**Folding backgammon case: product brief**

**Who and why**
- For club and home players who take their own set to a friend's house, a café or a match.
- They want a full-size board that carries like a document case and is ready to play when opened.

**What it is**
- A backgammon board that folds shut into a case with a handle and holds all its pieces.
- Contents: fifteen checkers, a pair of dice and a cup for each player, and one doubling cube.

**Play**
- Checkers are the club size, 44 mm across and 10 mm thick, so that players' spares fit.
- Six checkers fit side by side in each half of the board, with 2 to 8 mm of play.
- The two halves lie level within 1 mm, and checkers slide over the whole field without catching.
- Open, with all its fittings, it fits a table top of 1000 x 600 mm.

**Carrying**
- Shut, handle included: at most 570 x 500 x 75 mm.
- Full set: at most 5 kg.
- The handle and its fixings take three times that weight, for a hard lift.
- Hand room in the handle: at least 80 mm wide and 35 mm deep.
- Whichever way up it is carried, the colours stay apart and no dice get out among the checkers.
- Set down on edge, handle up, it stands by itself and does not fall at a 5° tilt.
- Each catch opens with a thumb, at 3 to 20 N.

**Life**
- Indoor use, carried in dry weather.
- A worn handle can be changed with hand tools, without harm to the case.

**Business**
- 300 sets a year.
- A middle-priced product: cost counts, but buyers judge it by look and touch.
- Processes and suppliers are open.

**Design reasoning**

**What the checkers decide**

I start from the checker, since its size is given. Six side by side take 6 × 44 = 264 mm. I make each field 271 mm wide, which leaves 7 mm of play. Along the points, five checkers from each end take 440 mm, so an inside length of 480 mm leaves 40 mm between the rows.

Thirty checkers have to go somewhere. Standing on edge, fifteen make a row 150 mm long, so both colours fit in one pocket along the front wall with a dice well between them. The pocket is 46 mm wide. With a 13 mm divider and two 15 mm walls, each half becomes 46 + 13 + 271 + 30 = 360 mm wide and 510 mm long.

The depth is harder. If the base held the checkers completely, it would need 6 mm of floor and lining plus 44 mm. Two equal halves would then be 100 mm thick, and the limit is 75. So I let the rows stand 17.5 mm above the rim and give the lid a matching pocket to cover them. Each half can then be 32.5 mm deep. Between the fields this leaves 53 mm, enough for a 50 mm cup lying down.

A row that leans would foul the closing lid. The lid has one 165 mm block above the dice well. If the two base blocks matched its ends, each would be 44 mm wide and a row would have 7.5 mm of slack. It could lean about 10° and hang some 3 mm over the side wall, under the lid's rim. I make the base blocks 49 mm wide. The slack falls to 2.5 mm and the overhang to about 1.5 mm, which the rounded edges of rim and checker can push back.

The shut blocks are 7 mm apart, too little for a 10 mm checker or a 16 mm die. The dividers are 1 mm apart.

**Two trays that open level**

The rear walls form the bar of the board. Hinge pins flush with those walls would bring them together when open, with no room for anything on their outside. I put the pin axis 3 mm out, in the plane of the rims. The open halves then lie level with a 6 mm gap. Corner guards and their nail heads stand 2 mm proud on each side and still clear each other by 2 mm.

The same gap solves the standing. The hinge knuckles are 5 mm proud, so the case needs feet. I use four rubber ones, 6 mm high, two on each rear wall. Feet of base and lid are offset by 16 mm, so these 12 mm feet pass each other, and each touches the opposite wall when the board is open.

A stay or friction hinge could hold the lid half open, but I estimate that the lid needs 3.4 Nm, far beyond small plain hinges. So far I have stock cranked butt hinges, and a hand lowers the lid.

**Wood under leather**

Moulded shells would need large tools for only 300 sets. Polished wood would show every joint and screw. I build plain frames and cover them with 1 mm leather, which hides joints and pilot holes and gives the feel that buyers judge.

The walls are beech, sawn and routed, 13 mm thick. The handle bracket settles that: its 15 mm screws pass through 2 mm of metal and 1 mm of leather and go 12 mm into the wood, just short of the lining. The long walls have rebated ends, which locate the side walls and give glue two faces to hold. A 3 mm plywood floor sits in a rebate all round. Edges are rounded by 1 mm so that the leather can fold over them.

Dividers are sawn beech and the pocket blocks sawn MDF, all covered in leather cut flat and folded. The guards are laser-cut brass, bent and nickel-plated.

Points laid on top of the field would make a step for a checker to catch. I inlay them: leather points and felt are both 1 mm thick, on 1 mm card, and are cut with steel-rule dies to the same outline.

The checkers are turned from acrylic bar, because a solid 10 mm disc tends to sink when moulded. The cube is milled from white acrylic and polished. Nobody can double with a blank one, so 2, 4, 8, 16, 32 and 64 are laser-engraved on its faces, 14 mm high and 0.5 mm deep, and filled with black acrylic paint. In a clear cube the numeral of the far face would show through. Each cup is a length of PVC tube with a plywood bottom, covered and lined with leather. I buy dice, hinges, catches, feet, handle brackets, pins, screws and nails.

**The hard lift**

Three times 5 kg is about 150 N. Four bracket screws share it, 38 N each. I estimate some 650 N of pull-out for a screw 12 mm deep in beech, still to be tested.

The handle is a U on two 3 mm pins. Its core is routed from plywood, because solid wood would have short grain in either the legs or the grip. Each pin presses on 14 mm of core: 75 / (3 × 14) = 1.8 MPa, so no bush is needed. Beyond the pin hole 3.75 mm of wood remains, sheared at 75 / (2 × 3.75 × 14) = 0.7 MPa. The grip bends at about 3 MPa, and each pin, across the 17 mm between its ears, at 75 × 17 / 4 / 2.65 = 120 MPa; plywood and mild steel bear more.

Two formed leather wraps cover the core, with bands glued over their seams. The pins screw into the inner ears of the brackets, and a 2 mm hexagon key takes them out from between the legs.

Pins on the parting line would let the case hang straight, but the 11 mm wide brackets would then bridge both halves. I put them on the base, 16 mm from the parting.

The lid can hang on its hinges. If it takes half the load, 75 N pulls at the pins. The leaves lever about their lower edges, 15 mm from the pin and 5 mm from the screws, so each of the four base screws sees 75 × 3 / 4 = 56 N, against some 440 N if pull-out goes with screw size and depth.

The two catches are stock over-centre ones. Their hooks overlap the bosses of the keepers by 4 mm.

**Putting it together**

Each frame is glued round its floor, then covered. Divider, pocket lining, field backer, felt and points follow, then feet and guards. The blocks are glued onto the pocket lining. Keepers, brackets and the covered handle go onto the base. Catches and hinges go onto the lid, and the hinges are screwed to the base last.

**Against the brief**

- Checker size: met, 44 x 10 mm. Six abreast: met, 7 mm of play in both halves, where 2 to 8 are allowed.
- Level halves and smooth sliding: both are flush by design; to be tested on built sets, since glue and felt vary.
- Open size: met, about 830 x 514 mm with the handle out and the clasps lifted, on a table of 1000 x 600.
- Shut size: met with the handle out, about 514 x 440 x 67 mm over guards, feet and handle, within 570 x 500 x 75. Folded over, the handle takes the thickness past 75 mm; if the limit is meant to hold then too, the handle must be 7 mm shorter and fold only toward the lid.
- Mass: estimated at 4.0 kg; to be weighed.
- Hard lift: stresses are low on paper; to be tested.
- Hand room: met, 89 mm between the brackets, 100 mm between the legs and 46 mm deep, for the 80 and 35 mm asked.
- Pieces kept apart: met, with gaps of 7 mm at most.
- Standing: the soles reach 29 mm either side of the parting. With the centre of mass estimated at 227 mm up, the case tips at about 7°; to be tested.
- Catch force: ordered at 10 N; to be tested.
- Indoor use, dry weather: met by material, since wood, leather, card, acrylic and nickelled metal need no sealing there.
- Handle change: met, with one key.
- Cost: not costed; bought parts, leather work and cutting dies have to be priced for 300 sets a year before release.

Two weak spots stay open. The cups lie loose between the fields and will knock about until a strap or insert holds them. With its pins 16 mm off centre and some 150 mm above the centre of mass, the case hangs about 6° out of plumb; to cure that, cranked brackets must bring the pins over the parting without tying the halves together.

**A falling lid**

The lid falls if let go, and its rim can crush fingers, so safe opening and shutting is missed. It needs larger friction hinges that together hold 4.3 Nm at any angle, even when worn, a quarter above my estimate for the lid; their knuckles and screws have to be worked out, and may cost a wider gap and taller feet.

The model that follows doesn't have these hinges yet, and no set may be sold without them.

design.py (build123d, millimetres) builds the pieces and their assembly, and ends with product, the parts list, where each made piece names the folder of its shop programs. Its other words: bodies: what moves as one, the first standing still; joins: how the copies of a body hold; joints: a tree, each at 0 in the pose drawn; after: joints that move first; holds_by: the pair that keeps a setting, or hand, or load; loose: taken away before the rest moves; lifted: off the floor for this move; stops: copies that meet at the end of a range; order: each copy with the way it comes from, and how far; show: about six seconds of the product at work; yearly: how many are made in a year; spec: the ratings, loads, sizes and flows of such a product; turn: leaves its place by turning.

FILE: design.py
"""Folding attache backgammon set: two leather-covered wooden trays, with checkers, dice, cube and cups."""
from math import cos, radians, sin, sqrt, tan

from build123d import *


# Each half of the case, measured over its leather
LENGTH, WIDTH, DEPTH, WALL = 510, 360, 32.5, 15
SKIN = 1
SEAM = 0.2  # gap of the seams in the leather
FOLD = 2 * SKIN  # outer radius of a fold
CORNER_TAB, ARRIS = 8, 0.6  # the leather goes so far round the upright corners, whose wood is chamfered
WALL_T, WALL_H = WALL - 2 * SKIN, DEPTH - 2 * SKIN  # wooden core
FLOOR_T, LIP = 3, 5  # plywood floor, and what the rebates leave of a wall
FIT = 0.8  # floors, cores and backers are so much smaller than their room
CARD = 1  # backers under field and pockets
FLOOR_TOP = SKIN + FLOOR_T
FIELD_TOP = FLOOR_TOP + CARD + SKIN
INSIDE = LENGTH - 2 * WALL
POCKET, DIVIDER, DIVIDER_H = 46, 13, 28
FIELD = WIDTH - 2 * WALL - POCKET - DIVIDER
POCKET_Y = -WIDTH / 2 + WALL + POCKET / 2
DIVIDER_Y = POCKET_Y + (POCKET + DIVIDER) / 2
FIELD_Y = WIDTH / 2 - WALL - FIELD / 2
POINT_L, POINT_W, POINT_PITCH = 190, 41, 44.5
LID_BLOCK, DICE_WELL, BLOCK_H = 165, 77, 23
BASE_BLOCK = 49
NAME_L, NAME_W, NAME_T, NAME_PINS = 43, 13, 1, 36
GUARD, GUARD_T, GUARD_BEND, GUARD_PIN, GUARD_SEAM = 23, 1, 1, 11.5, 0.2  # on all eight corners
GUARD_FOLD = sqrt(GUARD**2 - (GUARD_T + GUARD_BEND) ** 2) - GUARD_T - GUARD_BEND  # length of its bends
GUARD_HEAD, NAME_HEAD, NAIL_DOME = 5.5, 4, 1
NAIL_D, NAIL_L, NAIL_HOLE, NAIL_PILOT = 1.5, 10, 1.6, 1.1
SKIN_HOLE = 3.4  # for the screws

HINGE_X, HINGE_L, KNUCKLES, KNUCKLE_R, HINGE_OUT = 146, 35, 4, 2, 3
LEAF_W, LEAF_T, LEAF_CRANK, HINGE_PIN, KNUCKLE_PLAY = 15, 1.25, 4, 2, 0.2
HINGE_SCREWS, HINGE_PILOT, LEAF_HOLE, LEAF_SINK = [(-11, -10), (11, -10)], 1.7, 2.7, 5
LID_OPEN = 90

FOOT_D, FOOT_H, FOOT_EDGE, FOOT_SEAT, FOOT_SEAT_D = 12, 2 * HINGE_OUT, 1, 3, 5
FOOT_SPOTS = [(-178, -24), (194, -24)]  # on each rear wall

# Stock sprung case catches: X along the wall, Y up from the rim when shut, Z out of the wall
LATCH_X, LATCH_W, LATCH_H, LATCH_EDGE, LATCH_CORNER = 160, 28, 18, 0.5, 5
KEEPER_T, BOSS_W, BOSS_H, BOSS_TOP, BOSS_NOTCH = 1.5, 15, 11, 7, 4
KEEPER_SCREWS = [(-11, -5.5), (11, -5.5)]
PLATE_H, PLATE_SCREWS = 22, [(-7.5, 14), (7.5, 14)]
SCREW_HOLE, SCREW_PILOT = 2.4, 1.5
PLATE_T, EAR_GAP, EAR_R = 2, 24, 2.5
PIVOT_Y, PIVOT_Z, PIVOT_D, PIVOT_HOLE = 7, 6.5, 2, 2.1
CLASP_T, CLASP_EDGE, CLASP_OPEN = 4.5, 1, 45
CLASP_PLAY, SHOULDER, WINDOW_PLAY = 0.2, 4.5, 0.6
HOOK_R, HOOK_T, HOOK_Z, HOOK_PLAY = PIVOT_Y + LATCH_EDGE + BOSS_H, 2.5, 2, 0.05  # the hook reaches under the boss
TAIL = (PIVOT_Z - PLATE_T - CLASP_T / 2 * cos(radians(CLASP_OPEN))) / sin(radians(CLASP_OPEN))  # it meets the plate when open

# Handle: X across, Y out from its pins; its stock brackets like the catches, X outward from the leg
LEG_X, LEG_W, HANDLE_L, GRIP_W, NOSE = 59, 16, 63, 25, 6.5
HANDLE_OUTER_R, HANDLE_INNER_R, HANDLE_EDGE = 50, 20, 6
HANDLE_END_T, HANDLE_TAPER = 14, 3.5  # thickness at the pins, degrees a side
BAND_W, BAND_START = 9, 6.5  # glued over the seam between the two wraps
STITCHES, STITCH_ROWS, STITCH_L, STITCH_W, STITCH_DEPTH = 56, (-2.5, 2.5), 2.5, 0.4, 0.3
HANDLE_Z, HANDLE_OUT, HANDLE_DROP = 16.5, 9.5, 7  # its pins, and the degrees that it drops to the table
HANDLE_SWING = [-89, 103]  # from there, until it meets the front wall either way
HANDLE_PIN, HANDLE_PIN_L, HANDLE_HOLE, PIN_PLAY = 3, 26, 3.5, 0.1
PIN_THREAD, PIN_PITCH, PIN_THREAD_L, PIN_KEY = 4, 0.7, 6, 2  # the pin screws into the inner ear
BRACKET_W, BRACKET_T, BRACKET_H, BRACKET_EDGE, BRACKET_CORNER = 11, 2, 13.5, 4, 5
BRACKET_GAP, BRACKET_IN, BRACKET_TIP, BRACKET_RAMP, RAMP_ANGLE = 17, 14.5, 24, 19, 60
BRACKET_SCREWS, BRACKET_HOLE, BRACKET_SINK, BRACKET_PILOT = [(-5, -1.5), (5, 1.5)], 3.2, 6, 2.1  # under the handle's leg

# Playing pieces
CHECKER_D, CHECKER_T, CHECKER_EDGE, CHECKERS, CHECKER_PITCH = 44, 10, 1.5, 15, 10.1
DIE, DIE_BALL, PIP_BALL, PIP_DEPTH, PIP_PITCH = 16, 11.5, 2, 0.8, 4
THROWS = [(-59, 52, (0, 0, 0)), (-39, 33, (-90, 90, 0)), (38, 33, (0, 0, 180)), (59, 52, (0, -90, 0))]  # where each die lies, and its turn
CUBE, CUBE_BEVEL, CUBE_X, CUBE_Y = 25, 1, -5, 112
NUMERAL_DEPTH, DIGIT_PITCH = 0.5, 10
STROKES = {"a": (0, 6, 8, 2), "b": (3, 3, 2, 8), "c": (3, -3, 2, 8), "d": (0, -6, 8, 2), "e": (-3, -3, 2, 8), "f": (-3, 3, 2, 8), "g": (0, 0, 8, 2)}  # x, y, width, height
DIGITS = {"1": "bc", "2": "abged", "3": "abgcd", "4": "fgbc", "6": "afgedc", "8": "abcdefg"}
CUBE_FACES = [("64", -5, (0, 0, 0)), ("32", -5, (180, 0, 0)), ("16", -8, (90, 0, 0)), ("8", 0, (-90, 0, 0)), ("4", 0, (0, -90, 0)), ("2", 0, (0, 90, 0))]  # number, x of its first digit, and the turn that brings Z out of the face
CUP_D, CUP_H, CUP_SOLE, CUP_X, CUP_Y = 50, 85, 2, 85, 132
TUBE_T, PLUG_T, CUP_TURN, CUP_PLAY = 2, 4, 1, 0.15
CUP_LIFT = CUP_D / 2 - CUP_SOLE  # from standing to lying on the field
TUBE_R, TUBE_H = CUP_D / 2 - SKIN, CUP_H - CUP_SOLE - SKIN

# Pilot holes in the long walls, by their size: x as seen from outside, height above the rim
BASE_PILOTS = {SCREW_PILOT: [(side * LATCH_X + x, y) for side in (-1, 1) for x, y in KEEPER_SCREWS],
               BRACKET_PILOT: [(side * (LEG_X + x), HANDLE_Z - DEPTH + side * y) for side in (-1, 1) for x, y in BRACKET_SCREWS]}
LID_PILOTS = {SCREW_PILOT: [(side * LATCH_X + x, -y) for side in (-1, 1) for x, y in PLATE_SCREWS]}
REAR_PILOTS = {HINGE_PILOT: [(side * HINGE_X + x, y) for side in (-1, 1) for x, y in HINGE_SCREWS], SCREW_PILOT: FOOT_SPOTS}
GUARD_SPOTS = {side: [(way * (side / 2 - GUARD_PIN), GUARD_PIN - DEPTH) for way in (-1, 1)] for side in (LENGTH, WIDTH)}

SIDES = [(0, LENGTH, WIDTH), (90, WIDTH, LENGTH), (180, LENGTH, WIDTH), (270, WIDTH, LENGTH)]
ON_FLOOR = (Align.CENTER, Align.CENTER, Align.MIN)


def wall(length, rebated=False, pilots={}):
    """A wall lying on its outer face, Y up from the rim, with the rebate for the floor."""
    with BuildPart() as part:
        with BuildSketch(Plane.YZ):
            with Locations((-DEPTH / 2, WALL_T / 2)):
                RectangleRounded(WALL_H, WALL_T, SKIN)
        extrude(amount=length / 2, both=True)
        with BuildSketch(Plane.XY.offset(LIP)):
            with Locations((0, SKIN - DEPTH)):
                Rectangle(length, 2 * FLOOR_T)
            if rebated:
                with Locations((-length / 2, -DEPTH / 2), (length / 2, -DEPTH / 2)):
                    Rectangle(2 * WALL_T, DEPTH)
        extrude(amount=WALL_T, mode=Mode.SUBTRACT)
        if rebated:
            with BuildSketch():
                with Locations((0, -DEPTH / 2)):
                    RectangleRounded(length, WALL_H, SKIN)
            extrude(amount=WALL_T, mode=Mode.INTERSECT)
            with BuildSketch(Plane.XZ), GridLocations(length, 0, 2, 1):
                RegularPolygon(ARRIS, 4)
            extrude(amount=DEPTH, mode=Mode.SUBTRACT)
        for d, spots in *pilots.items(), (NAIL_PILOT, GUARD_SPOTS[LENGTH if rebated else WIDTH]):
            with Locations(*[(-x, y, WALL_T) for x, y in spots]):
                Hole(d / 2)
    return part.part


def make_base_front_wall():
    return wall(LENGTH - 2 * SKIN, True, BASE_PILOTS)


def make_lid_front_wall():
    return wall(LENGTH - 2 * SKIN, True, LID_PILOTS)


def make_rear_wall():
    return wall(LENGTH - 2 * SKIN, True, REAR_PILOTS)


def make_side_wall():
    return wall(WIDTH - 2 * (SKIN + LIP))


def panel(length, width, thickness):
    with BuildPart() as part:
        Box(length, width, thickness, align=ON_FLOOR)
    return part.part


def make_floor():
    margin = 2 * (SKIN + LIP) + FIT
    return panel(LENGTH - margin, WIDTH - margin, FLOOR_T)


def flap(length, holes):
    """One side of a skin: up the wall, over the rim and down inside, mitred at both ends. Y runs in from the outer face."""
    half = length / 2 - SEAM
    mitre = [(half - SKIN, 0), (half - SKIN, SKIN), (half - WALL + FOLD, WALL - FOLD), (half - WALL, WALL - SKIN), (half - WALL, WALL)]
    with BuildPart() as part:
        with BuildSketch(Plane.YZ):
            with Locations((WALL / 2, DEPTH / 2)):
                RectangleRounded(WALL, DEPTH, FOLD)
                RectangleRounded(WALL_T, WALL_H, SKIN, mode=Mode.SUBTRACT)
            with Locations((FOLD, 0)):
                Rectangle(WALL, FLOOR_TOP, align=Align.MIN, mode=Mode.SUBTRACT)
        extrude(amount=half, both=True)
        with BuildSketch():
            Polygon(*mitre, *[(-x, y) for x, y in reversed(mitre)], align=None)
        extrude(amount=DEPTH, mode=Mode.INTERSECT)
        with GridLocations(2 * half, 0, 2, 1):  # relief under the corner guards
            Box(2 * FOLD, 2 * FOLD, 2 * FOLD, mode=Mode.SUBTRACT)
        with Locations((0, 0, DEPTH / 2)), GridLocations(length, 0, 2, 1):
            Box(2 * (FOLD if length == LENGTH else CORNER_TAB + SEAM), 2 * SKIN, DEPTH - 2 * FOLD, mode=Mode.SUBTRACT)
        if length == LENGTH:  # tabs go round the corners and meet the short flaps
            with BuildSketch(Plane.XY.offset(FOLD + SEAM)):
                with Locations((0, CORNER_TAB)):
                    RectangleRounded(length, 2 * CORNER_TAB, FOLD)
                    RectangleRounded(length - 2 * SKIN, 2 * (CORNER_TAB - SKIN), SKIN, mode=Mode.SUBTRACT)
                split(bisect_by=Plane.ZX.offset(CORNER_TAB), keep=Keep.BOTTOM)
            extrude(amount=DEPTH - 2 * (FOLD + SEAM))
        for x, y, d in holes:
            with Locations(Pos(x, 0, DEPTH + y) * Rot(-90, 0, 0)):
                Cylinder(d / 2, SKIN, align=ON_FLOOR, mode=Mode.SUBTRACT)
    return part.part


def flap_holes(front):
    """The holes in each side of a skin: x, height above the rim, size."""
    return [[(*spot, NAIL_HOLE) for spot in GUARD_SPOTS[along]] + [(*spot, SKIN_HOLE) for spots in pilots.values() for spot in spots]
            for (_, along, _), pilots in zip(SIDES, (front, {}, REAR_PILOTS, {}))]


def skin(front):
    with BuildPart() as part:
        Box(LENGTH - 2 * FOLD, WIDTH - 2 * FOLD, SKIN, align=ON_FLOOR)
        for (turn, along, across), holes in zip(SIDES, flap_holes(front)):
            with Locations(Rot(0, 0, turn) * Pos(0, -across / 2)):
                add(flap(along, holes))
    return part.part


def make_base_skin():
    return skin(BASE_PILOTS)


def make_lid_skin():
    return skin(LID_PILOTS)


def core(width, length, height):
    """The wood inside a cover of these sizes."""
    with BuildPart() as part:
        with BuildSketch(Plane.XZ):
            RectangleRounded(width - 2 * SKIN, height - SKIN, SKIN, align=(Align.CENTER, Align.MIN))
        extrude(amount=(length - FIT) / 2, both=True)
    return part.part


def cover(width, length, height):
    """Leather folded over the top and down both sides; its ends butt against the walls."""
    with BuildPart() as part:
        with BuildSketch(Plane.XZ):
            RectangleRounded(width, 2 * height, FOLD)
            RectangleRounded(width - 2 * SKIN, 2 * (height - SKIN), SKIN, mode=Mode.SUBTRACT)
        extrude(amount=length / 2, both=True)
        split(bisect_by=Plane.XY)
    return part.part


def make_divider():
    return core(DIVIDER, INSIDE, DIVIDER_H)


def make_divider_cover():
    return cover(DIVIDER, INSIDE, DIVIDER_H)


def make_lid_block():
    return core(LID_BLOCK, POCKET, BLOCK_H)


def make_lid_block_cover():
    with BuildPart() as part:
        add(cover(LID_BLOCK, POCKET, BLOCK_H))
        with GridLocations(NAME_PINS, 0, 2, 1):
            Hole(NAIL_HOLE / 2)
    return part.part


def make_base_block():
    return core(BASE_BLOCK, POCKET, BLOCK_H)


def make_base_block_cover():
    return cover(BASE_BLOCK, POCKET, BLOCK_H)


def make_pocket_backer():
    return panel(INSIDE - FIT, POCKET - FIT, CARD)


def make_pocket_liner():
    return panel(INSIDE, POCKET, SKIN)


def make_field_backer():
    return panel(INSIDE - FIT, FIELD - FIT, CARD)


def point_places():
    """The twelve points of a field, round the board; they alternate white and black."""
    rows = [(k - 2.5) * POINT_PITCH for k in range(6)]
    return [Pos(-INSIDE / 2, y) for y in rows] + [Pos(INSIDE / 2, -y) * Rot(0, 0, 180) for y in rows]


def make_point():
    with BuildPart() as part:
        with BuildSketch():
            Polygon((0, POINT_W / 2), (0, -POINT_W / 2), (POINT_L, 0), align=None)
        extrude(amount=SKIN)
    return part.part


def make_felt():
    with BuildPart() as part:
        Box(INSIDE, FIELD, SKIN, align=ON_FLOOR)
        with Locations(*point_places()):
            add(make_point(), mode=Mode.SUBTRACT)
    return part.part


def make_nameplate():
    with BuildPart() as part:
        with BuildSketch():
            RectangleRounded(NAME_L, NAME_W, NAME_T)
            with GridLocations(NAME_PINS, 0, 2, 1):
                Circle(NAIL_HOLE / 2, mode=Mode.SUBTRACT)
        extrude(amount=NAME_T)
    return part.part


def guard_leaf(u, v, pinned=True):
    """A quadrant about the guard's outer corner, from u and v on."""
    with BuildSketch() as leaf:
        with Locations((-GUARD_T, -GUARD_T)):
            Circle(GUARD)
        with Locations((u, v)):
            Rectangle(GUARD, GUARD, align=Align.MIN, mode=Mode.INTERSECT)
        if pinned:
            with Locations((GUARD_PIN, GUARD_PIN)):
                Circle(NAIL_HOLE / 2, mode=Mode.SUBTRACT)
    return leaf.sketch


def guard_leaves():
    """Face, side and sole; the side reaches down over the sole's edge."""
    return guard_leaf(GUARD_BEND, GUARD_BEND), guard_leaf(GUARD_BEND, -GUARD_T), guard_leaf(GUARD_SEAM, GUARD_BEND, False)


def make_corner_guard():
    """It fits the corner at the origin."""
    # Side and sole are bent from the face, with a seam between them
    with BuildPart() as part:
        for leaf, plane, way in zip(guard_leaves(), (Plane.XZ, Plane.YZ, Plane.XY), (1, -1, -1)):
            with BuildSketch(plane):
                add(leaf)
            extrude(amount=way * GUARD_T)
        for plane in Plane.XY, Plane.YZ:
            with BuildSketch(plane.offset(GUARD_BEND)):
                with Locations((GUARD_BEND, GUARD_BEND)):
                    Circle(GUARD_BEND + GUARD_T)
                    Circle(GUARD_BEND, mode=Mode.SUBTRACT)
                    Rectangle(GUARD, GUARD, align=Align.MAX, mode=Mode.INTERSECT)
            extrude(amount=GUARD_FOLD)
    return part.part


def handle_plan(inset):
    """The U of the handle, so far inside its leather."""
    with BuildSketch() as plan:
        with Locations((0, -HANDLE_L)):
            RectangleRounded(2 * (LEG_X + LEG_W / 2 - inset), 2 * (2 * HANDLE_L - inset), HANDLE_OUTER_R - inset)
            RectangleRounded(2 * (LEG_X - LEG_W / 2 + inset), 2 * (2 * HANDLE_L - GRIP_W + inset), HANDLE_INNER_R + inset, mode=Mode.SUBTRACT)
        split(bisect_by=Plane.ZX.offset(inset - NOSE))
    return plan.sketch


def handle_half(inset):
    """The upper half of the handle, so far inside its leather: it thickens from the pins to the grip."""
    top = Plane.XY.rotated((HANDLE_TAPER, 0, 0)).offset(HANDLE_END_T / 2 - inset)
    with BuildPart() as part:
        extrude(handle_plan(inset), amount=HANDLE_END_T)
        split(bisect_by=top, keep=Keep.BOTTOM)
        fillet(part.faces().sort_by(Axis.Z)[-1].edges(), HANDLE_EDGE - inset)
    return part.part


def make_handle_core():
    with BuildPart() as part:
        add(handle_half(SKIN))
        mirror(about=Plane.XY)
        Cylinder(HANDLE_HOLE / 2, 2 * (LEG_X + LEG_W), rotation=(0, 90, 0), mode=Mode.SUBTRACT)
    return part.part


def make_handle_wrap():
    """The two wraps meet all round the core, and are notched for the pins."""
    with BuildPart() as part:
        add(handle_half(0))
        add(handle_half(SKIN), mode=Mode.SUBTRACT)
        split(bisect_by=Plane.XY.offset(SEAM / 2))
        Cylinder(HANDLE_HOLE / 2, 2 * (LEG_X + LEG_W), rotation=(0, 90, 0), mode=Mode.SUBTRACT)
    return part.part


def band(half_width, reach, radius):
    """A strip of leather along the handle's seam, by the sizes of its hollow side."""
    with BuildPart() as part:
        with BuildSketch():
            RectangleRounded(2 * (half_width + SKIN), 2 * (reach + SKIN), radius + SKIN)
            RectangleRounded(2 * half_width, 2 * reach, radius, mode=Mode.SUBTRACT)
            split(bisect_by=Plane.ZX.offset(BAND_START))
        extrude(amount=BAND_W / 2, both=True)
    return part.part


OUTER_BAND = (LEG_X + LEG_W / 2, HANDLE_L, HANDLE_OUTER_R)
INNER_BAND = (LEG_X - LEG_W / 2 - SKIN, HANDLE_L - GRIP_W - SKIN, HANDLE_INNER_R - SKIN)


def make_outer_band():
    # Its two rows of top-stitching are drawn as the dents in which the thread lies
    x, y, radius = (size + SKIN / 2 for size in OUTER_BAND)
    middle = FilletPolyline((-x, BAND_START), (-x, y), (x, y), (x, BAND_START), radius=radius).wire()
    steps = [(k + 0.5) / STITCHES for k in range(STITCHES)]
    with BuildPart() as part:
        add(band(*OUTER_BAND))
        with Locations(*[Plane(middle @ t, middle % t, (0, 0, 1)) for t in steps]), Locations(*[(0, SKIN / 2, z) for z in STITCH_ROWS]):
            Box(STITCH_L, 2 * STITCH_DEPTH, STITCH_W, mode=Mode.SUBTRACT)
    return part.part


def make_inner_band():
    return band(*INNER_BAND)


def make_checker():
    with BuildPart() as part:
        Cylinder(CHECKER_D / 2, CHECKER_T, align=ON_FLOOR)
        fillet(part.edges().filter_by(GeomType.CIRCLE), CHECKER_EDGE)
    return part.part


def make_doubling_cube():
    # The paint that fills its numerals is not drawn
    with BuildPart() as part:
        with BuildSketch() as plan:
            Rectangle(CUBE, CUBE)
            chamfer(plan.vertices(), CUBE_BEVEL)
        extrude(amount=CUBE)
        chamfer(part.faces().filter_by(Axis.Z).edges(), CUBE_BEVEL)
        for number, start, turn in CUBE_FACES:
            for k, digit in enumerate(number):
                for stroke in DIGITS[digit]:
                    x, y, width, height = STROKES[stroke]
                    with Locations(Pos(0, 0, CUBE / 2) * Rot(*turn) * Pos(start + k * DIGIT_PITCH + x, y, CUBE / 2)):
                        Box(width, height, 2 * NUMERAL_DEPTH, mode=Mode.SUBTRACT)
    return part.part


def sleeve(radius, height):
    """Leather of this outer radius that is glued round or into a cup's tube, with a butt seam at +Y."""
    with BuildPart() as part:
        with BuildSketch():
            Circle(radius)
            Circle(radius - SKIN, mode=Mode.SUBTRACT)
            Rectangle(SEAM, radius, align=(Align.CENTER, Align.MIN), mode=Mode.SUBTRACT)
        extrude(amount=height)
    return part.part


def disc(radius, thickness):
    with BuildPart() as part:
        Cylinder(radius, thickness, align=ON_FLOOR)
    return part.part


def make_cup_tube():
    """A length of seamless plastic tube."""
    with BuildPart() as part:
        Cylinder(TUBE_R, TUBE_H, align=ON_FLOOR)
        Hole(TUBE_R - TUBE_T)
    return part.part


def make_cup_wrap():
    return sleeve(CUP_D / 2, TUBE_H - CUP_TURN)


def make_cup_rim():
    # The edge that is turned over the mouth is a binding of its own
    with BuildPart() as part:
        with BuildSketch(Plane.XZ):
            with Locations((TUBE_R - TUBE_T / 2, 0)):
                RectangleRounded(TUBE_T + 2 * SKIN, 2 * (CUP_TURN + SKIN), SKIN)
                Rectangle(TUBE_T, 2 * CUP_TURN, mode=Mode.SUBTRACT)
        revolve()
        split(bisect_by=Plane.XY)
    return part.part


def make_cup_lining():
    return sleeve(TUBE_R - TUBE_T, TUBE_H - CUP_TURN - PLUG_T)


def make_cup_plug():
    return disc(TUBE_R - TUBE_T - CUP_PLAY, PLUG_T)


def make_cup_pad():
    return disc(TUBE_R - TUBE_T - SKIN - CUP_PLAY, SKIN)


def make_cup_sole():
    return disc(TUBE_R + SKIN / 2, CUP_SOLE)

# Bought parts

def make_hinge_leaf(with_pin):
    """One leaf of a cranked butt hinge, X along the pin, its back on z = 0."""
    pitch, rise = HINGE_L / KNUCKLES, HINGE_OUT - KNUCKLE_R
    with BuildPart() as part:
        with BuildSketch(Plane.YZ):
            with Locations((0, HINGE_OUT)):
                Circle(KNUCKLE_R)
            Polygon((-LEAF_W, 0), (-LEAF_CRANK, 0), (0, rise), (0, rise + LEAF_T), (-LEAF_CRANK, LEAF_T), (-LEAF_W, LEAF_T), align=None)
        extrude(amount=HINGE_L / 2, both=True)
        with Locations(*[(-HINGE_L / 2 + (k + 0.5) * pitch, 0, HINGE_OUT) for k in range(0, KNUCKLES, 2)]):
            Box(pitch + KNUCKLE_PLAY, 2 * (KNUCKLE_R + KNUCKLE_PLAY), 2 * HINGE_OUT, mode=Mode.SUBTRACT)
        with Locations((0, 0, HINGE_OUT)):
            if with_pin:
                Cylinder(HINGE_PIN / 2, HINGE_L, rotation=(0, 90, 0))
            else:
                Cylinder(HINGE_PIN / 2 + 0.05, HINGE_L, rotation=(0, 90, 0), mode=Mode.SUBTRACT)
        with Locations(*[(x, y, LEAF_T) for x, y in HINGE_SCREWS]):
            CounterSinkHole(LEAF_HOLE / 2, LEAF_SINK / 2, counter_sink_angle=90)
    return part.part


def latch_outline(side, height):
    """The outline of keeper (side -1) or latch plate (side 1), square toward the rim."""
    with BuildSketch() as outline:
        with Locations((0, side * (LATCH_EDGE + height / 2))):
            Rectangle(LATCH_W, height)
        fillet(outline.vertices().group_by(Axis.Y)[-1 if side > 0 else 0], LATCH_CORNER)
    return outline.sketch


def make_keeper():
    """The far side of its boss is undercut along the path of the clasp's hook."""
    with BuildPart() as part:
        with BuildSketch(Plane.YZ):
            with Locations((-LATCH_EDGE, 0)):
                Rectangle(LATCH_H, BOSS_TOP, align=(Align.MAX, Align.MIN))
            with Locations((PIVOT_Y, PIVOT_Z)):
                Circle(HOOK_R, mode=Mode.INTERSECT)
        extrude(amount=BOSS_W / 2, both=True)
        fillet(part.edges().group_by(Axis.Z)[-1], CLASP_EDGE)  # lead-in for the clasp
        extrude(latch_outline(-1, LATCH_H), amount=KEEPER_T)
        with Locations(*KEEPER_SCREWS):
            Hole(SCREW_HOLE / 2)
        with Locations((0, LATCH_EDGE)):
            Hole(BOSS_NOTCH / 2)
    return part.part

def make_latch_plate():
    """The fixed part of a catch: two ears with the pin, and a rib on which the shut clasp lies."""
    with BuildPart() as part:
        with BuildSketch(Plane.YZ):
            with Locations((PIVOT_Y, PIVOT_Z)):
                Circle(EAR_R)
                Rectangle(2 * EAR_R, PIVOT_Z, align=(Align.CENTER, Align.MAX))
        extrude(amount=LATCH_W / 2, both=True)
        Box(EAR_GAP, 2 * PLATE_H, 2 * PLATE_H, mode=Mode.SUBTRACT)
        extrude(latch_outline(1, PLATE_H), amount=PLATE_T)
        with Locations((0, LATCH_EDGE)):
            Box(LATCH_W, PIVOT_Y - EAR_R - LATCH_EDGE, PIVOT_Z - CLASP_T / 2, align=(Align.CENTER, Align.MIN, Align.MIN))
        with Locations((0, PIVOT_Y, PIVOT_Z)):
            Cylinder(PIVOT_D / 2, EAR_GAP, rotation=(0, 90, 0))
        with Locations(*PLATE_SCREWS):
            Hole(SCREW_HOLE / 2)
    return part.part


def make_clasp():
    """The moving part of a catch, about its pin: a frame round the keeper's boss, with a hook that reaches under it."""
    # The over-centre spring inside the catch, which snaps it home and draws the rims together, is not drawn
    tip, window = -PIVOT_Y - LATCH_EDGE - LATCH_H, BOSS_W + 2 * WINDOW_PLAY
    with BuildPart() as part:
        with BuildSketch() as plan:
            for width, end in (LATCH_W, -SHOULDER), (EAR_GAP - 2 * CLASP_PLAY, TAIL):
                with Locations((0, tip)):
                    Rectangle(width, end - tip, align=(Align.CENTER, Align.MIN))
            fillet(plan.vertices().group_by(Axis.Y)[0], LATCH_CORNER)
        extrude(amount=CLASP_T / 2, both=True)
        fillet(part.edges().group_by(Axis.Z)[-1].filter_by_position(Axis.Y, tip, -PIVOT_Y), CLASP_EDGE)
        with Locations((0, -HOOK_R)):
            Box(BOSS_W, 2 * HOOK_T, PIVOT_Z - HOOK_Z, align=(Align.CENTER, Align.CENTER, Align.MAX))
        with BuildSketch(Plane.YZ):
            Circle(HOOK_R + HOOK_PLAY)
            split(bisect_by=Plane.YZ.offset(LATCH_EDGE - PIVOT_Y), keep=Keep.BOTTOM)
        extrude(amount=window / 2, both=True, mode=Mode.SUBTRACT)
        Cylinder(PIVOT_HOLE / 2, LATCH_W, rotation=(0, 90, 0), mode=Mode.SUBTRACT)
    return part.part


def make_handle_bracket():
    """Two rounded ears for the handle's pin; the outer one slopes down to a flat tongue."""
    rise = BRACKET_H - BRACKET_T
    with BuildPart() as part:
        with BuildSketch() as plan:
            with Locations((-BRACKET_IN, 0)):
                Rectangle(BRACKET_IN + BRACKET_TIP, BRACKET_W, align=(Align.MIN, Align.CENTER))
            fillet(plan.vertices().group_by(Axis.X)[-1], BRACKET_CORNER)
        extrude(amount=BRACKET_H)
        with BuildSketch(Plane.YZ):
            RectangleRounded(BRACKET_W, 2 * BRACKET_H, BRACKET_EDGE)
        extrude(amount=BRACKET_TIP, both=True, mode=Mode.INTERSECT)
        with BuildSketch(Plane.XZ):
            with Locations((0, BRACKET_T)):
                Rectangle(BRACKET_GAP, rise, align=(Align.CENTER, Align.MIN))
            Polygon((BRACKET_RAMP - rise / tan(radians(RAMP_ANGLE)), BRACKET_H), (BRACKET_RAMP, BRACKET_T), (BRACKET_TIP, BRACKET_T), (BRACKET_TIP, BRACKET_H), align=None)
        extrude(amount=BRACKET_W, both=True, mode=Mode.SUBTRACT)
        with Locations(*[(x, y, BRACKET_T) for x, y in BRACKET_SCREWS]):
            CounterSinkHole(BRACKET_HOLE / 2, BRACKET_SINK / 2, counter_sink_angle=90)
        with Locations(Pos(-BRACKET_IN, 0, HANDLE_OUT) * Rot(0, -90, 0)):
            CounterBoreHole((HANDLE_PIN + PIN_PLAY) / 2, PIN_THREAD / 2, PIN_THREAD_L, HANDLE_PIN_L)  # M4
    return part.part


def make_handle_pin():
    """It is screwed home on its tip with a hexagon key, from between the handle's legs."""
    with BuildPart() as part:
        Cylinder(HANDLE_PIN / 2, HANDLE_PIN_L, align=ON_FLOOR)
        Cylinder(PIN_THREAD / 2, PIN_THREAD_L, align=ON_FLOOR)  # M4
        with BuildSketch():
            RegularPolygon(PIN_KEY / 2, 6, major_radius=False)
        extrude(amount=PIN_THREAD_L / 2, mode=Mode.SUBTRACT)
    return part.part


def make_foot():
    with BuildPart() as part:
        Cylinder(FOOT_D / 2, FOOT_H, align=ON_FLOOR)
        fillet(part.edges().sort_by(Axis.Z)[-1], FOOT_EDGE)
        with Locations((0, 0, FOOT_H)):
            CounterBoreHole(SCREW_HOLE / 2, FOOT_SEAT_D / 2, FOOT_H - FOOT_SEAT)
    return part.part


def pips():
    """The pips of each face, by the turn that brings Z out of it. Opposite faces add to seven."""
    p = PIP_PITCH
    one, two, other = [(0, 0)], [(-p, -p), (p, p)], [(-p, p), (p, -p)]
    return {(0, 0, 0): two + other, (180, 0, 0): one + two, (90, 0, 0): two, (-90, 0, 0): one + two + other,
            (0, -90, 0): one, (0, 90, 0): two + other + [(0, -p), (0, p)]}


def make_die():
    with BuildPart() as part:
        Box(DIE, DIE, DIE)
        Sphere(DIE_BALL, mode=Mode.INTERSECT)
        for turn, spots in pips().items():
            with Locations(*[Rot(*turn) * Pos(x, y, DIE / 2 + PIP_BALL - PIP_DEPTH) for x, y in spots]):
                Sphere(PIP_BALL, mode=Mode.SUBTRACT)
    return part.part


def turned(*outline):
    with BuildPart() as part:
        with BuildSketch(Plane.XZ):
            Polygon(*outline, align=None)
        revolve()
    return part.part


def wood_screw(d, length):
    return turned((0, 0), (0, -length), (d / 2, 1.2 * d - length), (d / 2, -d / 2), (d, 0))


def make_hinge_screw():
    return wood_screw(2.5, 12)


def make_bracket_screw():
    return wood_screw(3, 15)


def pan_screw(d, length, head_d, head_h):
    with BuildPart() as part:
        Cylinder(head_d / 2, head_h, align=ON_FLOOR)
        fillet(part.edges().sort_by(Axis.Z)[-1], head_h * 0.6)
        Cylinder(d / 2, length, align=(Align.CENTER, Align.CENTER, Align.MAX))
        with Locations((0, 0, head_h), Pos(0, 0, head_h) * Rot(0, 0, 90)):
            Box(d, d / 4, head_h, mode=Mode.SUBTRACT)
    return part.part


def make_latch_screw():
    return pan_screw(2.2, 13, 4.2, 1.8)


def make_nail(head_d):
    with BuildPart() as part:
        with BuildSketch(Plane.XZ):
            with BuildLine():
                Polyline((0, NAIL_DOME), (0, -NAIL_L), (NAIL_D / 2, NAIL_D - NAIL_L), (NAIL_D / 2, 0), (head_d / 2, 0))
                TangentArc((0, NAIL_DOME), (head_d / 2, 0), tangent=(1, 0))
            make_face()
        revolve()
    return part.part


# Places
RIM_Z = GUARD_T + DEPTH
HINGE_AT = Vector(0, WIDTH / 2 + HINGE_OUT, RIM_Z)
SWING = Pos(HINGE_AT) * Rot(-LID_OPEN, 0, 0) * Pos(-HINGE_AT)
BASE = Pos(0, 0, GUARD_T)
LID = SWING * Pos(0, 0, RIM_Z + DEPTH) * Rot(0, 180, 0)
HALVES = [BASE, LID]
FRONT = Pos(0, -WIDTH / 2, DEPTH) * Rot(90, 0, 0)
REAR = Rot(0, 0, 180) * FRONT
WALLS = [Rot(0, 0, turn) * Pos(0, SKIN - across / 2, DEPTH) * Rot(90, 180, 0) for turn, _, across in SIDES]
DIVIDERS = [half * Pos(0, DIVIDER_Y, FLOOR_TOP) * Rot(0, 0, 90) for half in HALVES]
BASE_BLOCKS = [BASE * Pos(side * (DICE_WELL + BASE_BLOCK) / 2, POCKET_Y, FIELD_TOP) for side in (-1, 1)]
LID_BLOCK_AT = LID * Pos(0, POCKET_Y, FIELD_TOP)
NAME_AT = LID_BLOCK_AT * Pos(0, 0, BLOCK_H)
NAME_NAILS = [NAME_AT * Pos(side * NAME_PINS / 2, 0, NAME_T) for side in (-1, 1)]
POINTS = [half * Pos(0, FIELD_Y, FLOOR_TOP + CARD) * place for half in HALVES for place in point_places()]
GUARDS = [half * Rot(0, 0, turn) * Pos(-along / 2, -across / 2) for half in HALVES for turn, along, across in SIDES]
GUARD_NAILS = [guard * place for guard in GUARDS for place in (Pos(GUARD_PIN, -GUARD_T, GUARD_PIN) * Rot(90, 0, 0), Pos(-GUARD_T, GUARD_PIN, GUARD_PIN) * Rot(0, -90, 0))]
LEAVES = [half * REAR * Pos(side * HINGE_X, 0) for half in HALVES for side in (-1, 1)]
HINGE_SCREWS_AT = [leaf * Pos(x, y, LEAF_T) for leaf in LEAVES for x, y in HINGE_SCREWS]
FEET = [half * REAR * Pos(x, y) for half in HALVES for x, y in FOOT_SPOTS]
KEEPERS = [BASE * FRONT * Pos(side * LATCH_X, 0) for side in (-1, 1)]
PLATES = [SWING * keeper for keeper in KEEPERS]
CLASPS = [plate * Pos(0, PIVOT_Y, PIVOT_Z) for plate in PLATES]
LATCH_SCREWS = [keeper * Pos(x, y, KEEPER_T) for keeper in KEEPERS for x, y in KEEPER_SCREWS] + [plate * Pos(x, y, PLATE_T) for plate in PLATES for x, y in PLATE_SCREWS]
BRACKETS = [BASE * FRONT * Pos(0, HANDLE_Z - DEPTH) * Rot(0, 0, turn) * Pos(LEG_X, 0) for turn in (180, 0)]
HANDLE = BASE * Pos(0, -WIDTH / 2 - HANDLE_OUT, HANDLE_Z) * Rot(HANDLE_DROP, 0, 0) * Rot(0, 0, 180)
ROWS = [[BASE * Pos(0, POCKET_Y, FIELD_TOP + CHECKER_D / 2) * Rot(0, side * 90, 0) * Pos(0, 0, INSIDE / 2 - (k + 1) * CHECKER_PITCH) for k in range(CHECKERS)] for side in (-1, 1)]
FELT = BASE * Pos(0, 0, FIELD_TOP)
DICE = [FELT * Pos(x, y, DIE / 2) * Rot(*turn) for x, y, turn in THROWS]
CUBE_AT = FELT * Pos(CUBE_X, CUBE_Y)
CUPS = [FELT * Pos(side * CUP_X, CUP_Y, CUP_SOLE) for side in (-1, 1)]

if __name__ == "__main__":
    def copies(piece, places):
        return [place * piece for place in places]

    def in_halves(piece, *places):
        return copies(piece, [half * place for half in HALVES for place in places])

    point, checker, die = make_point(), make_checker(), make_die()
    assembly = Compound(children=[
        *in_halves(make_floor(), Pos(0, 0, SKIN)),  # Floor
        BASE * WALLS[0] * make_base_front_wall(),  # Base front wall-1
        LID * WALLS[0] * make_lid_front_wall(),  # Lid front wall-1
        *in_halves(make_rear_wall(), WALLS[2]),  # Rear wall
        *in_halves(make_side_wall(), WALLS[1], WALLS[3]),  # Side wall
        BASE * make_base_skin(),  # Base skin-1
        LID * make_lid_skin(),  # Lid skin-1
        *copies(make_divider(), DIVIDERS),  # Divider
        *copies(make_divider_cover(), DIVIDERS),  # Divider cover
        *in_halves(make_pocket_backer(), Pos(0, POCKET_Y, FLOOR_TOP)),  # Pocket backer
        *in_halves(make_pocket_liner(), Pos(0, POCKET_Y, FLOOR_TOP + CARD)),  # Pocket liner
        *in_halves(make_field_backer(), Pos(0, FIELD_Y, FLOOR_TOP)),  # Field backer
        *in_halves(make_felt(), Pos(0, FIELD_Y, FLOOR_TOP + CARD)),  # Felt
        *copies(point, POINTS[0::2]),  # White point
        *copies(point, POINTS[1::2]),  # Black point
        *copies(make_base_block(), BASE_BLOCKS),  # Base block
        *copies(make_base_block_cover(), BASE_BLOCKS),  # Base block cover
        LID_BLOCK_AT * make_lid_block(),  # Lid block-1
        LID_BLOCK_AT * make_lid_block_cover(),  # Lid block cover-1
        NAME_AT * make_nameplate(),  # Nameplate-1
        *copies(make_nail(NAME_HEAD), NAME_NAILS),  # Nameplate nail
        *copies(make_corner_guard(), GUARDS),  # Corner guard
        *copies(make_nail(GUARD_HEAD), GUARD_NAILS),  # Guard nail
        *copies(make_hinge_leaf(True), LEAVES[:2]),  # Base hinge leaf
        *copies(make_hinge_leaf(False), LEAVES[:1:-1]),  # Lid hinge leaf
        *copies(make_hinge_screw(), HINGE_SCREWS_AT),  # Hinge screw
        *copies(make_foot(), FEET),  # Foot
        *copies(make_latch_screw(), [foot * Pos(0, 0, FOOT_SEAT) for foot in FEET]),  # Foot screw
        *copies(make_keeper(), KEEPERS),  # Keeper
        *copies(make_latch_plate(), PLATES),  # Latch plate
        *copies(make_clasp(), CLASPS),  # Clasp
        *copies(make_latch_screw(), LATCH_SCREWS),  # Latch screw
        *copies(make_handle_bracket(), BRACKETS),  # Handle bracket
        *copies(make_bracket_screw(), [bracket * Pos(x, y, BRACKET_T) for bracket in BRACKETS for x, y in BRACKET_SCREWS]),  # Bracket screw
        *copies(make_handle_pin(), [bracket * Pos(-BRACKET_IN, 0, HANDLE_OUT) * Rot(0, 90, 0) for bracket in BRACKETS]),  # Handle pin
        HANDLE * make_handle_core(),  # Handle core-1
        *copies(make_handle_wrap(), [HANDLE, HANDLE * Rot(0, 180, 0)]),  # Handle wrap
        HANDLE * make_outer_band(),  # Outer band-1
        HANDLE * make_inner_band(),  # Inner band-1
        *copies(checker, ROWS[0]),  # White checker
        *copies(checker, ROWS[1]),  # Orange checker
        *copies(die, DICE[:2]),  # Orange die
        *copies(die, DICE[2:]),  # Grey die
        CUBE_AT * make_doubling_cube(),  # Doubling cube-1
        *copies(make_cup_tube(), CUPS),  # Cup tube
        *copies(make_cup_wrap(), CUPS),  # Cup wrap
        *copies(make_cup_rim(), [cup * Pos(0, 0, TUBE_H - CUP_TURN) for cup in CUPS]),  # Cup rim
        *copies(make_cup_plug(), CUPS),  # Cup plug
        *copies(make_cup_lining(), [cup * Pos(0, 0, PLUG_T) * Rot(0, 0, 180) for cup in CUPS]),  # Cup lining
        *copies(make_cup_pad(), [cup * Pos(0, 0, PLUG_T) for cup in CUPS]),  # Cup pad
        *copies(make_cup_sole(), [cup * Pos(0, 0, -CUP_SOLE) for cup in CUPS]),  # Cup sole
    ])


def made(material, finish, *pieces, **more):
    return {name: {"folder": name.lower().replace(" ", "_"), "material": material, "finish": finish, **more} for name in pieces}


def bought(what, material, finish, *pieces, **more):
    return {name: {"bought": what, "material": material, "finish": finish, **more} for name in pieces}


def names(piece, first, last=None):
    return [f"{piece}-{k}" for k in range(first, (last or first) + 1)]


def direction(place, way=(0, 0, 1)):
    """A direction of that place, in the product's frame."""
    return list((place * Pos(way)).position - place.position)


def put(copies, place, way=(0, 0, 1), travel=40):
    return {"put": copies, "from": direction(place, way), "travel": travel}


def one_by_one(copies, place, way=(0, 0, 1), travel=40):
    return [put([copy], place, way, travel) for copy in copies]


def tray(n, name):
    """Half n of the case: the steps that build it, and its glued pairs."""
    at = HALVES[n - 1]
    floor, front, rear, hide = f"Floor-{n}", f"{name} front wall-1", f"Rear wall-{n}", f"{name} skin-1"
    sides = names("Side wall", 2 * n - 1, 2 * n)
    points = names("White point", 6 * n - 5, 6 * n) + names("Black point", 6 * n - 5, 6 * n)
    layers = [(f"{a}-{n}", f"{b}-{n}") for a, b in [("Divider", "Floor"), ("Divider cover", "Divider"), ("Pocket backer", "Floor"), ("Pocket liner", "Pocket backer"), ("Field backer", "Floor"), ("Felt", "Field backer")]]
    steps = [{"put": [floor]}, put(sides, at), put([front, rear], at), {"put": [hide], "in_place": "wound"}]
    steps += [*one_by_one([layer for layer, _ in layers], at), put(points, at), *[put(names(piece, 2 * n - 1, 2 * n), at * REAR) for piece in ("Foot", "Foot screw")]]
    for k in range(4 * n - 4, 4 * n):
        steps += [put(names("Corner guard", k + 1), GUARDS[k], (-1, -1, -1)), *[put(names("Guard nail", j + 1), GUARD_NAILS[j]) for j in (2 * k, 2 * k + 1)]]
    glued = [*[(board, floor) for board in (front, rear, *sides)], *[(side, board) for side in sides for board in (front, rear)],
             *[(hide, board) for board in (floor, front, rear, *sides)], *layers, *[(point, f"Field backer-{n}") for point in points]]
    return steps, glued


def block(name, n, place, liner):
    return one_by_one([f"{name} block-{n}", f"{name} block cover-{n}"], place), [(f"{name} block-{n}", liner), (f"{name} block cover-{n}", f"{name} block-{n}")]


def cup(n):
    steps = [{"put": names("Cup tube", n)}, *one_by_one([f"Cup plug-{n}", f"Cup sole-{n}"], BASE, (0, 0, -1)), *one_by_one([f"Cup pad-{n}", f"Cup lining-{n}", f"Cup wrap-{n}", f"Cup rim-{n}"], BASE, travel=100)]
    return [{"group": f"cup {n}", "steps": steps}, put([f"@cup {n}"], BASE)]


CUP_PARTS = ["Cup tube", "Cup pad", "Cup wrap", "Cup rim", "Cup plug", "Cup lining", "Cup sole"]
GREY, NICKEL = "#a6abc2 leather", "nickel"
base_steps, base_glued = tray(1, "Base")
lid_steps, lid_glued = tray(2, "Lid")
blocks = [block("Base", 1, BASE, "Pocket liner-1"), block("Base", 2, BASE, "Pocket liner-1"), block("Lid", 1, LID, "Pocket liner-2")]
lid_steps += [*blocks[2][0], put(["Nameplate-1"], LID), put(names("Nameplate nail", 1, 2), LID)]
handle_steps = [{"put": ["Handle core-1"]}, put(["Handle wrap-1"], HANDLE), put(["Handle wrap-2"], HANDLE, (0, 0, -1)), put(["Outer band-1", "Inner band-1"], HANDLE)]
catch_steps = [*[put([f"Latch plate-{n}", f"Clasp-{n}"], at) for n, at in enumerate(PLATES, 1)], put(names("Latch screw", 5, 8), PLATES[0])]
hinge_steps = [*[put([f"Base hinge leaf-{n}", f"Lid hinge leaf-{n}"], LID * REAR) for n in (1, 2)], put(names("Hinge screw", 5, 8), LID * REAR)]
checkers = names("White checker", 1, CHECKERS) + names("Orange checker", 1, CHECKERS)
dice = names("Orange die", 1, 2) + names("Grey die", 1, 2) + ["Doubling cube-1"]
unlatched = {"left clasp": CLASP_OPEN, "right clasp": CLASP_OPEN}

product = {
    "name": "Folding backgammon case",
    "yearly": 300,

    "pieces": {
        **made("beech", "beech", "Base front wall", "Lid front wall", "Rear wall", "Side wall", "Divider"),
        **made("plywood", "plywood", "Floor", "Handle core", "Cup plug"),
        **made("MDF", "MDF", "Base block", "Lid block"),
        **made("card", "card", "Pocket backer", "Field backer"),
        **made("PVC", "grey plastic", "Cup tube"),
        **made("leather", GREY, "Base skin", "Lid skin", "Divider cover", "Pocket liner", "Base block cover", "Lid block cover"),
        **made("leather", GREY, "Handle wrap", "Outer band", "Inner band", "Cup wrap", "Cup rim", "Cup lining", "Cup pad", "Cup sole"),
        **made("felt", "#a9ab98 felt", "Felt"),
        **made("leather", "#f4f6fa leather", "White point", folder="point"),
        **made("leather", "#1c1a20 leather", "Black point", folder="point"),
        **made("brass C260", NICKEL, "Nameplate", "Corner guard"),
        **made("acrylic", "#eef3f2 plastic", "White checker", folder="checker"),
        **made("acrylic", "#c93a0a plastic", "Orange checker", folder="checker"),
        **made("acrylic", "#eef3f2 plastic", "Doubling cube"),
        **bought("die 16 mm, pearl resin, orange", "acrylic", "#ea5208 plastic", "Orange die"),
        **bought("die 16 mm, pearl resin, grey", "acrylic", "#b9bfc0 plastic", "Grey die"),
        **bought("cranked butt hinge 35 x 30", "steel", NICKEL, "Base hinge leaf", "Lid hinge leaf"),
        **bought("sprung case catch 28 x 41, over-centre, opens at 10 N", "steel", NICKEL, "Latch plate", "Clasp"),
        **bought("keeper 28 x 18, sold with the case catch", "steel", NICKEL, "Keeper"),
        **bought("case handle bracket for a 16 mm leg, die-cast", "zinc", NICKEL, "Handle bracket",
                 threads=[{"male": False, "d": PIN_THREAD, "pitch": PIN_PITCH, "from": [-BRACKET_IN, 0, HANDLE_OUT], "to": [PIN_THREAD_L - BRACKET_IN, 0, HANDLE_OUT]}]),
        **bought("screw pin 3 x 26, M4 with locking patch, sold with the bracket", "steel", NICKEL, "Handle pin",
                 threads=[{"male": True, "d": PIN_THREAD, "pitch": PIN_PITCH, "from": [0, 0, 0], "to": [0, 0, PIN_THREAD_L]}]),
        **bought("screw-on rubber foot 12 x 6", "rubber", "black rubber", "Foot"),
        **bought("dome-head nail 1.5 x 10, head 5.5", "steel", NICKEL, "Guard nail"),
        **bought("dome-head nail 1.5 x 10, head 4", "steel", NICKEL, "Nameplate nail"),
        "Hinge screw": {"bought": "WOOD 2.5x12", "finish": NICKEL},
        "Bracket screw": {"bought": "WOOD 3x15", "finish": NICKEL},
        "Latch screw": {"bought": "TAPPING 2.2x13", "finish": NICKEL},
        "Foot screw": {"bought": "TAPPING 2.2x13", "finish": NICKEL},
    },
    "bodies": {
        "base": ["Floor-1"],
        "lid": [copy for step in lid_steps for copy in step["put"]] + [f"{piece}-{n}" for piece in ("Lid hinge leaf", "Latch plate") for n in (1, 2)] + names("Latch screw", 5, 8) + names("Hinge screw", 5, 8),
        "left clasp": ["Clasp-1"],
        "right clasp": ["Clasp-2"],
        "handle": [copy for step in handle_steps for copy in step["put"]],
        "left cup": [f"{piece}-1" for piece in CUP_PARTS],
        "right cup": [f"{piece}-2" for piece in CUP_PARTS],
    },
    "joins": [
        *[[a, b, "glue"] for a, b in base_glued + lid_glued + [pair for _, pairs in blocks for pair in pairs]],
        *[[f"Handle wrap-{n}", "Handle core-1", "glue"] for n in (1, 2)],
        *[[f"Handle wrap-{n}", strip, "glue"] for n in (1, 2) for strip in ("Outer band-1", "Inner band-1")],
        *[[f"{piece}-{n}", f"Cup tube-{n}", "glue"] for n in (1, 2) for piece in CUP_PARTS[2:]],
        *[[f"Cup pad-{n}", f"Cup plug-{n}", "glue"] for n in (1, 2)],
        *[[checker, "Pocket liner-1", "rests"] for checker in checkers],
        *[[die, "Felt-1", "rests"] for die in dice],
    ],

    "joints": [
        {"name": "lid", "type": "hinge", "on": "base", "moves": "lid", "at": HINGE_AT, "axis": [-1, 0, 0], "range": [-LID_OPEN, 180 - LID_OPEN], "after": unlatched, "holds_by": "posed"},
        *[{"name": name, "type": "hinge", "on": "lid", "moves": name, "at": CLASPS[n - 1].position, "axis": [-1, 0, 0], "range": [0, CLASP_OPEN], "holds_by": [f"Latch plate-{n}", f"Clasp-{n}"]} for n, name in enumerate(unlatched, 1)],
        {"name": "handle", "type": "hinge", "on": "base", "moves": "handle", "at": HANDLE.position, "axis": [-1, 0, 0], "range": HANDLE_SWING, "holds_by": "hand", "lifted": True},
        *[{"name": name, "type": "turn-slide", "on": "base", "moves": name, "at": place.position, "axis": [0, 0, 1], "about": [0, side, 0], "range": {"slide": [0, CUP_LIFT], "turn": [0, 90]}, "after": {f"{name}.slide": CUP_LIFT}, "loose": True} for name, place, side in zip(("left cup", "right cup"), CUPS, (-1, 1))],
    ],
    "stops": [{"joint": "lid", "at": -LID_OPEN, "between": ["Lid skin-1", "Base skin-1"]},
              {"joint": "lid", "at": 180 - LID_OPEN, "between": ["Foot-3", "Base skin-1"]},
              *[{"joint": "handle", "at": end, "between": [wrap, "Base skin-1"]} for end, wrap in zip(HANDLE_SWING, ("Handle wrap-2", "Handle wrap-1"))],
              *[{"joint": name, "at": end, "between": [f"Clasp-{n}", f"Latch plate-{n}"]} for n, name in enumerate(unlatched, 1) for end in (0, CLASP_OPEN)]],
    "order": [
        *base_steps, *blocks[0][0], *blocks[1][0],
        put(names("Keeper", 1, 2), FRONT), put(names("Latch screw", 1, 4), FRONT),
        put(names("Handle bracket", 1, 2), FRONT), put(names("Bracket screw", 1, 4), FRONT),
        {"group": "handle", "steps": handle_steps}, put(["@handle"], FRONT),
        *[put(names("Handle pin", n), at, (-1, 0, 0), 30) for n, at in enumerate(BRACKETS, 1)],
        {"group": "lid", "steps": lid_steps + catch_steps + hinge_steps}, put(["@lid"], REAR), put(names("Hinge screw", 1, 4), REAR),
        *one_by_one(checkers, BASE), put(dice, BASE), *cup(1), *cup(2),
    ],
    "spec": {"grams": 4000, "loads": [{"on": "Handle core-1", "newtons": 150, "way": [0, -1, 0]}]},
    "show": [
        {"move": {"left cup.slide": CUP_LIFT, "right cup.slide": CUP_LIFT, **unlatched}, "seconds": 0.5},
        {"move": {"left cup.turn": 90, "right cup.turn": 90}, "seconds": 0.5},
        {"move": {"lid": -LID_OPEN}, "seconds": 1.3},
        {"move": {"left clasp": 0, "right clasp": 0}, "seconds": 0.4},
        {"move": {"handle": 80}, "seconds": 0.6},
        {"move": {"handle": 0, **unlatched}, "seconds": 0.6},
        {"move": {"lid": 180 - LID_OPEN}, "seconds": 2},
    ],
}
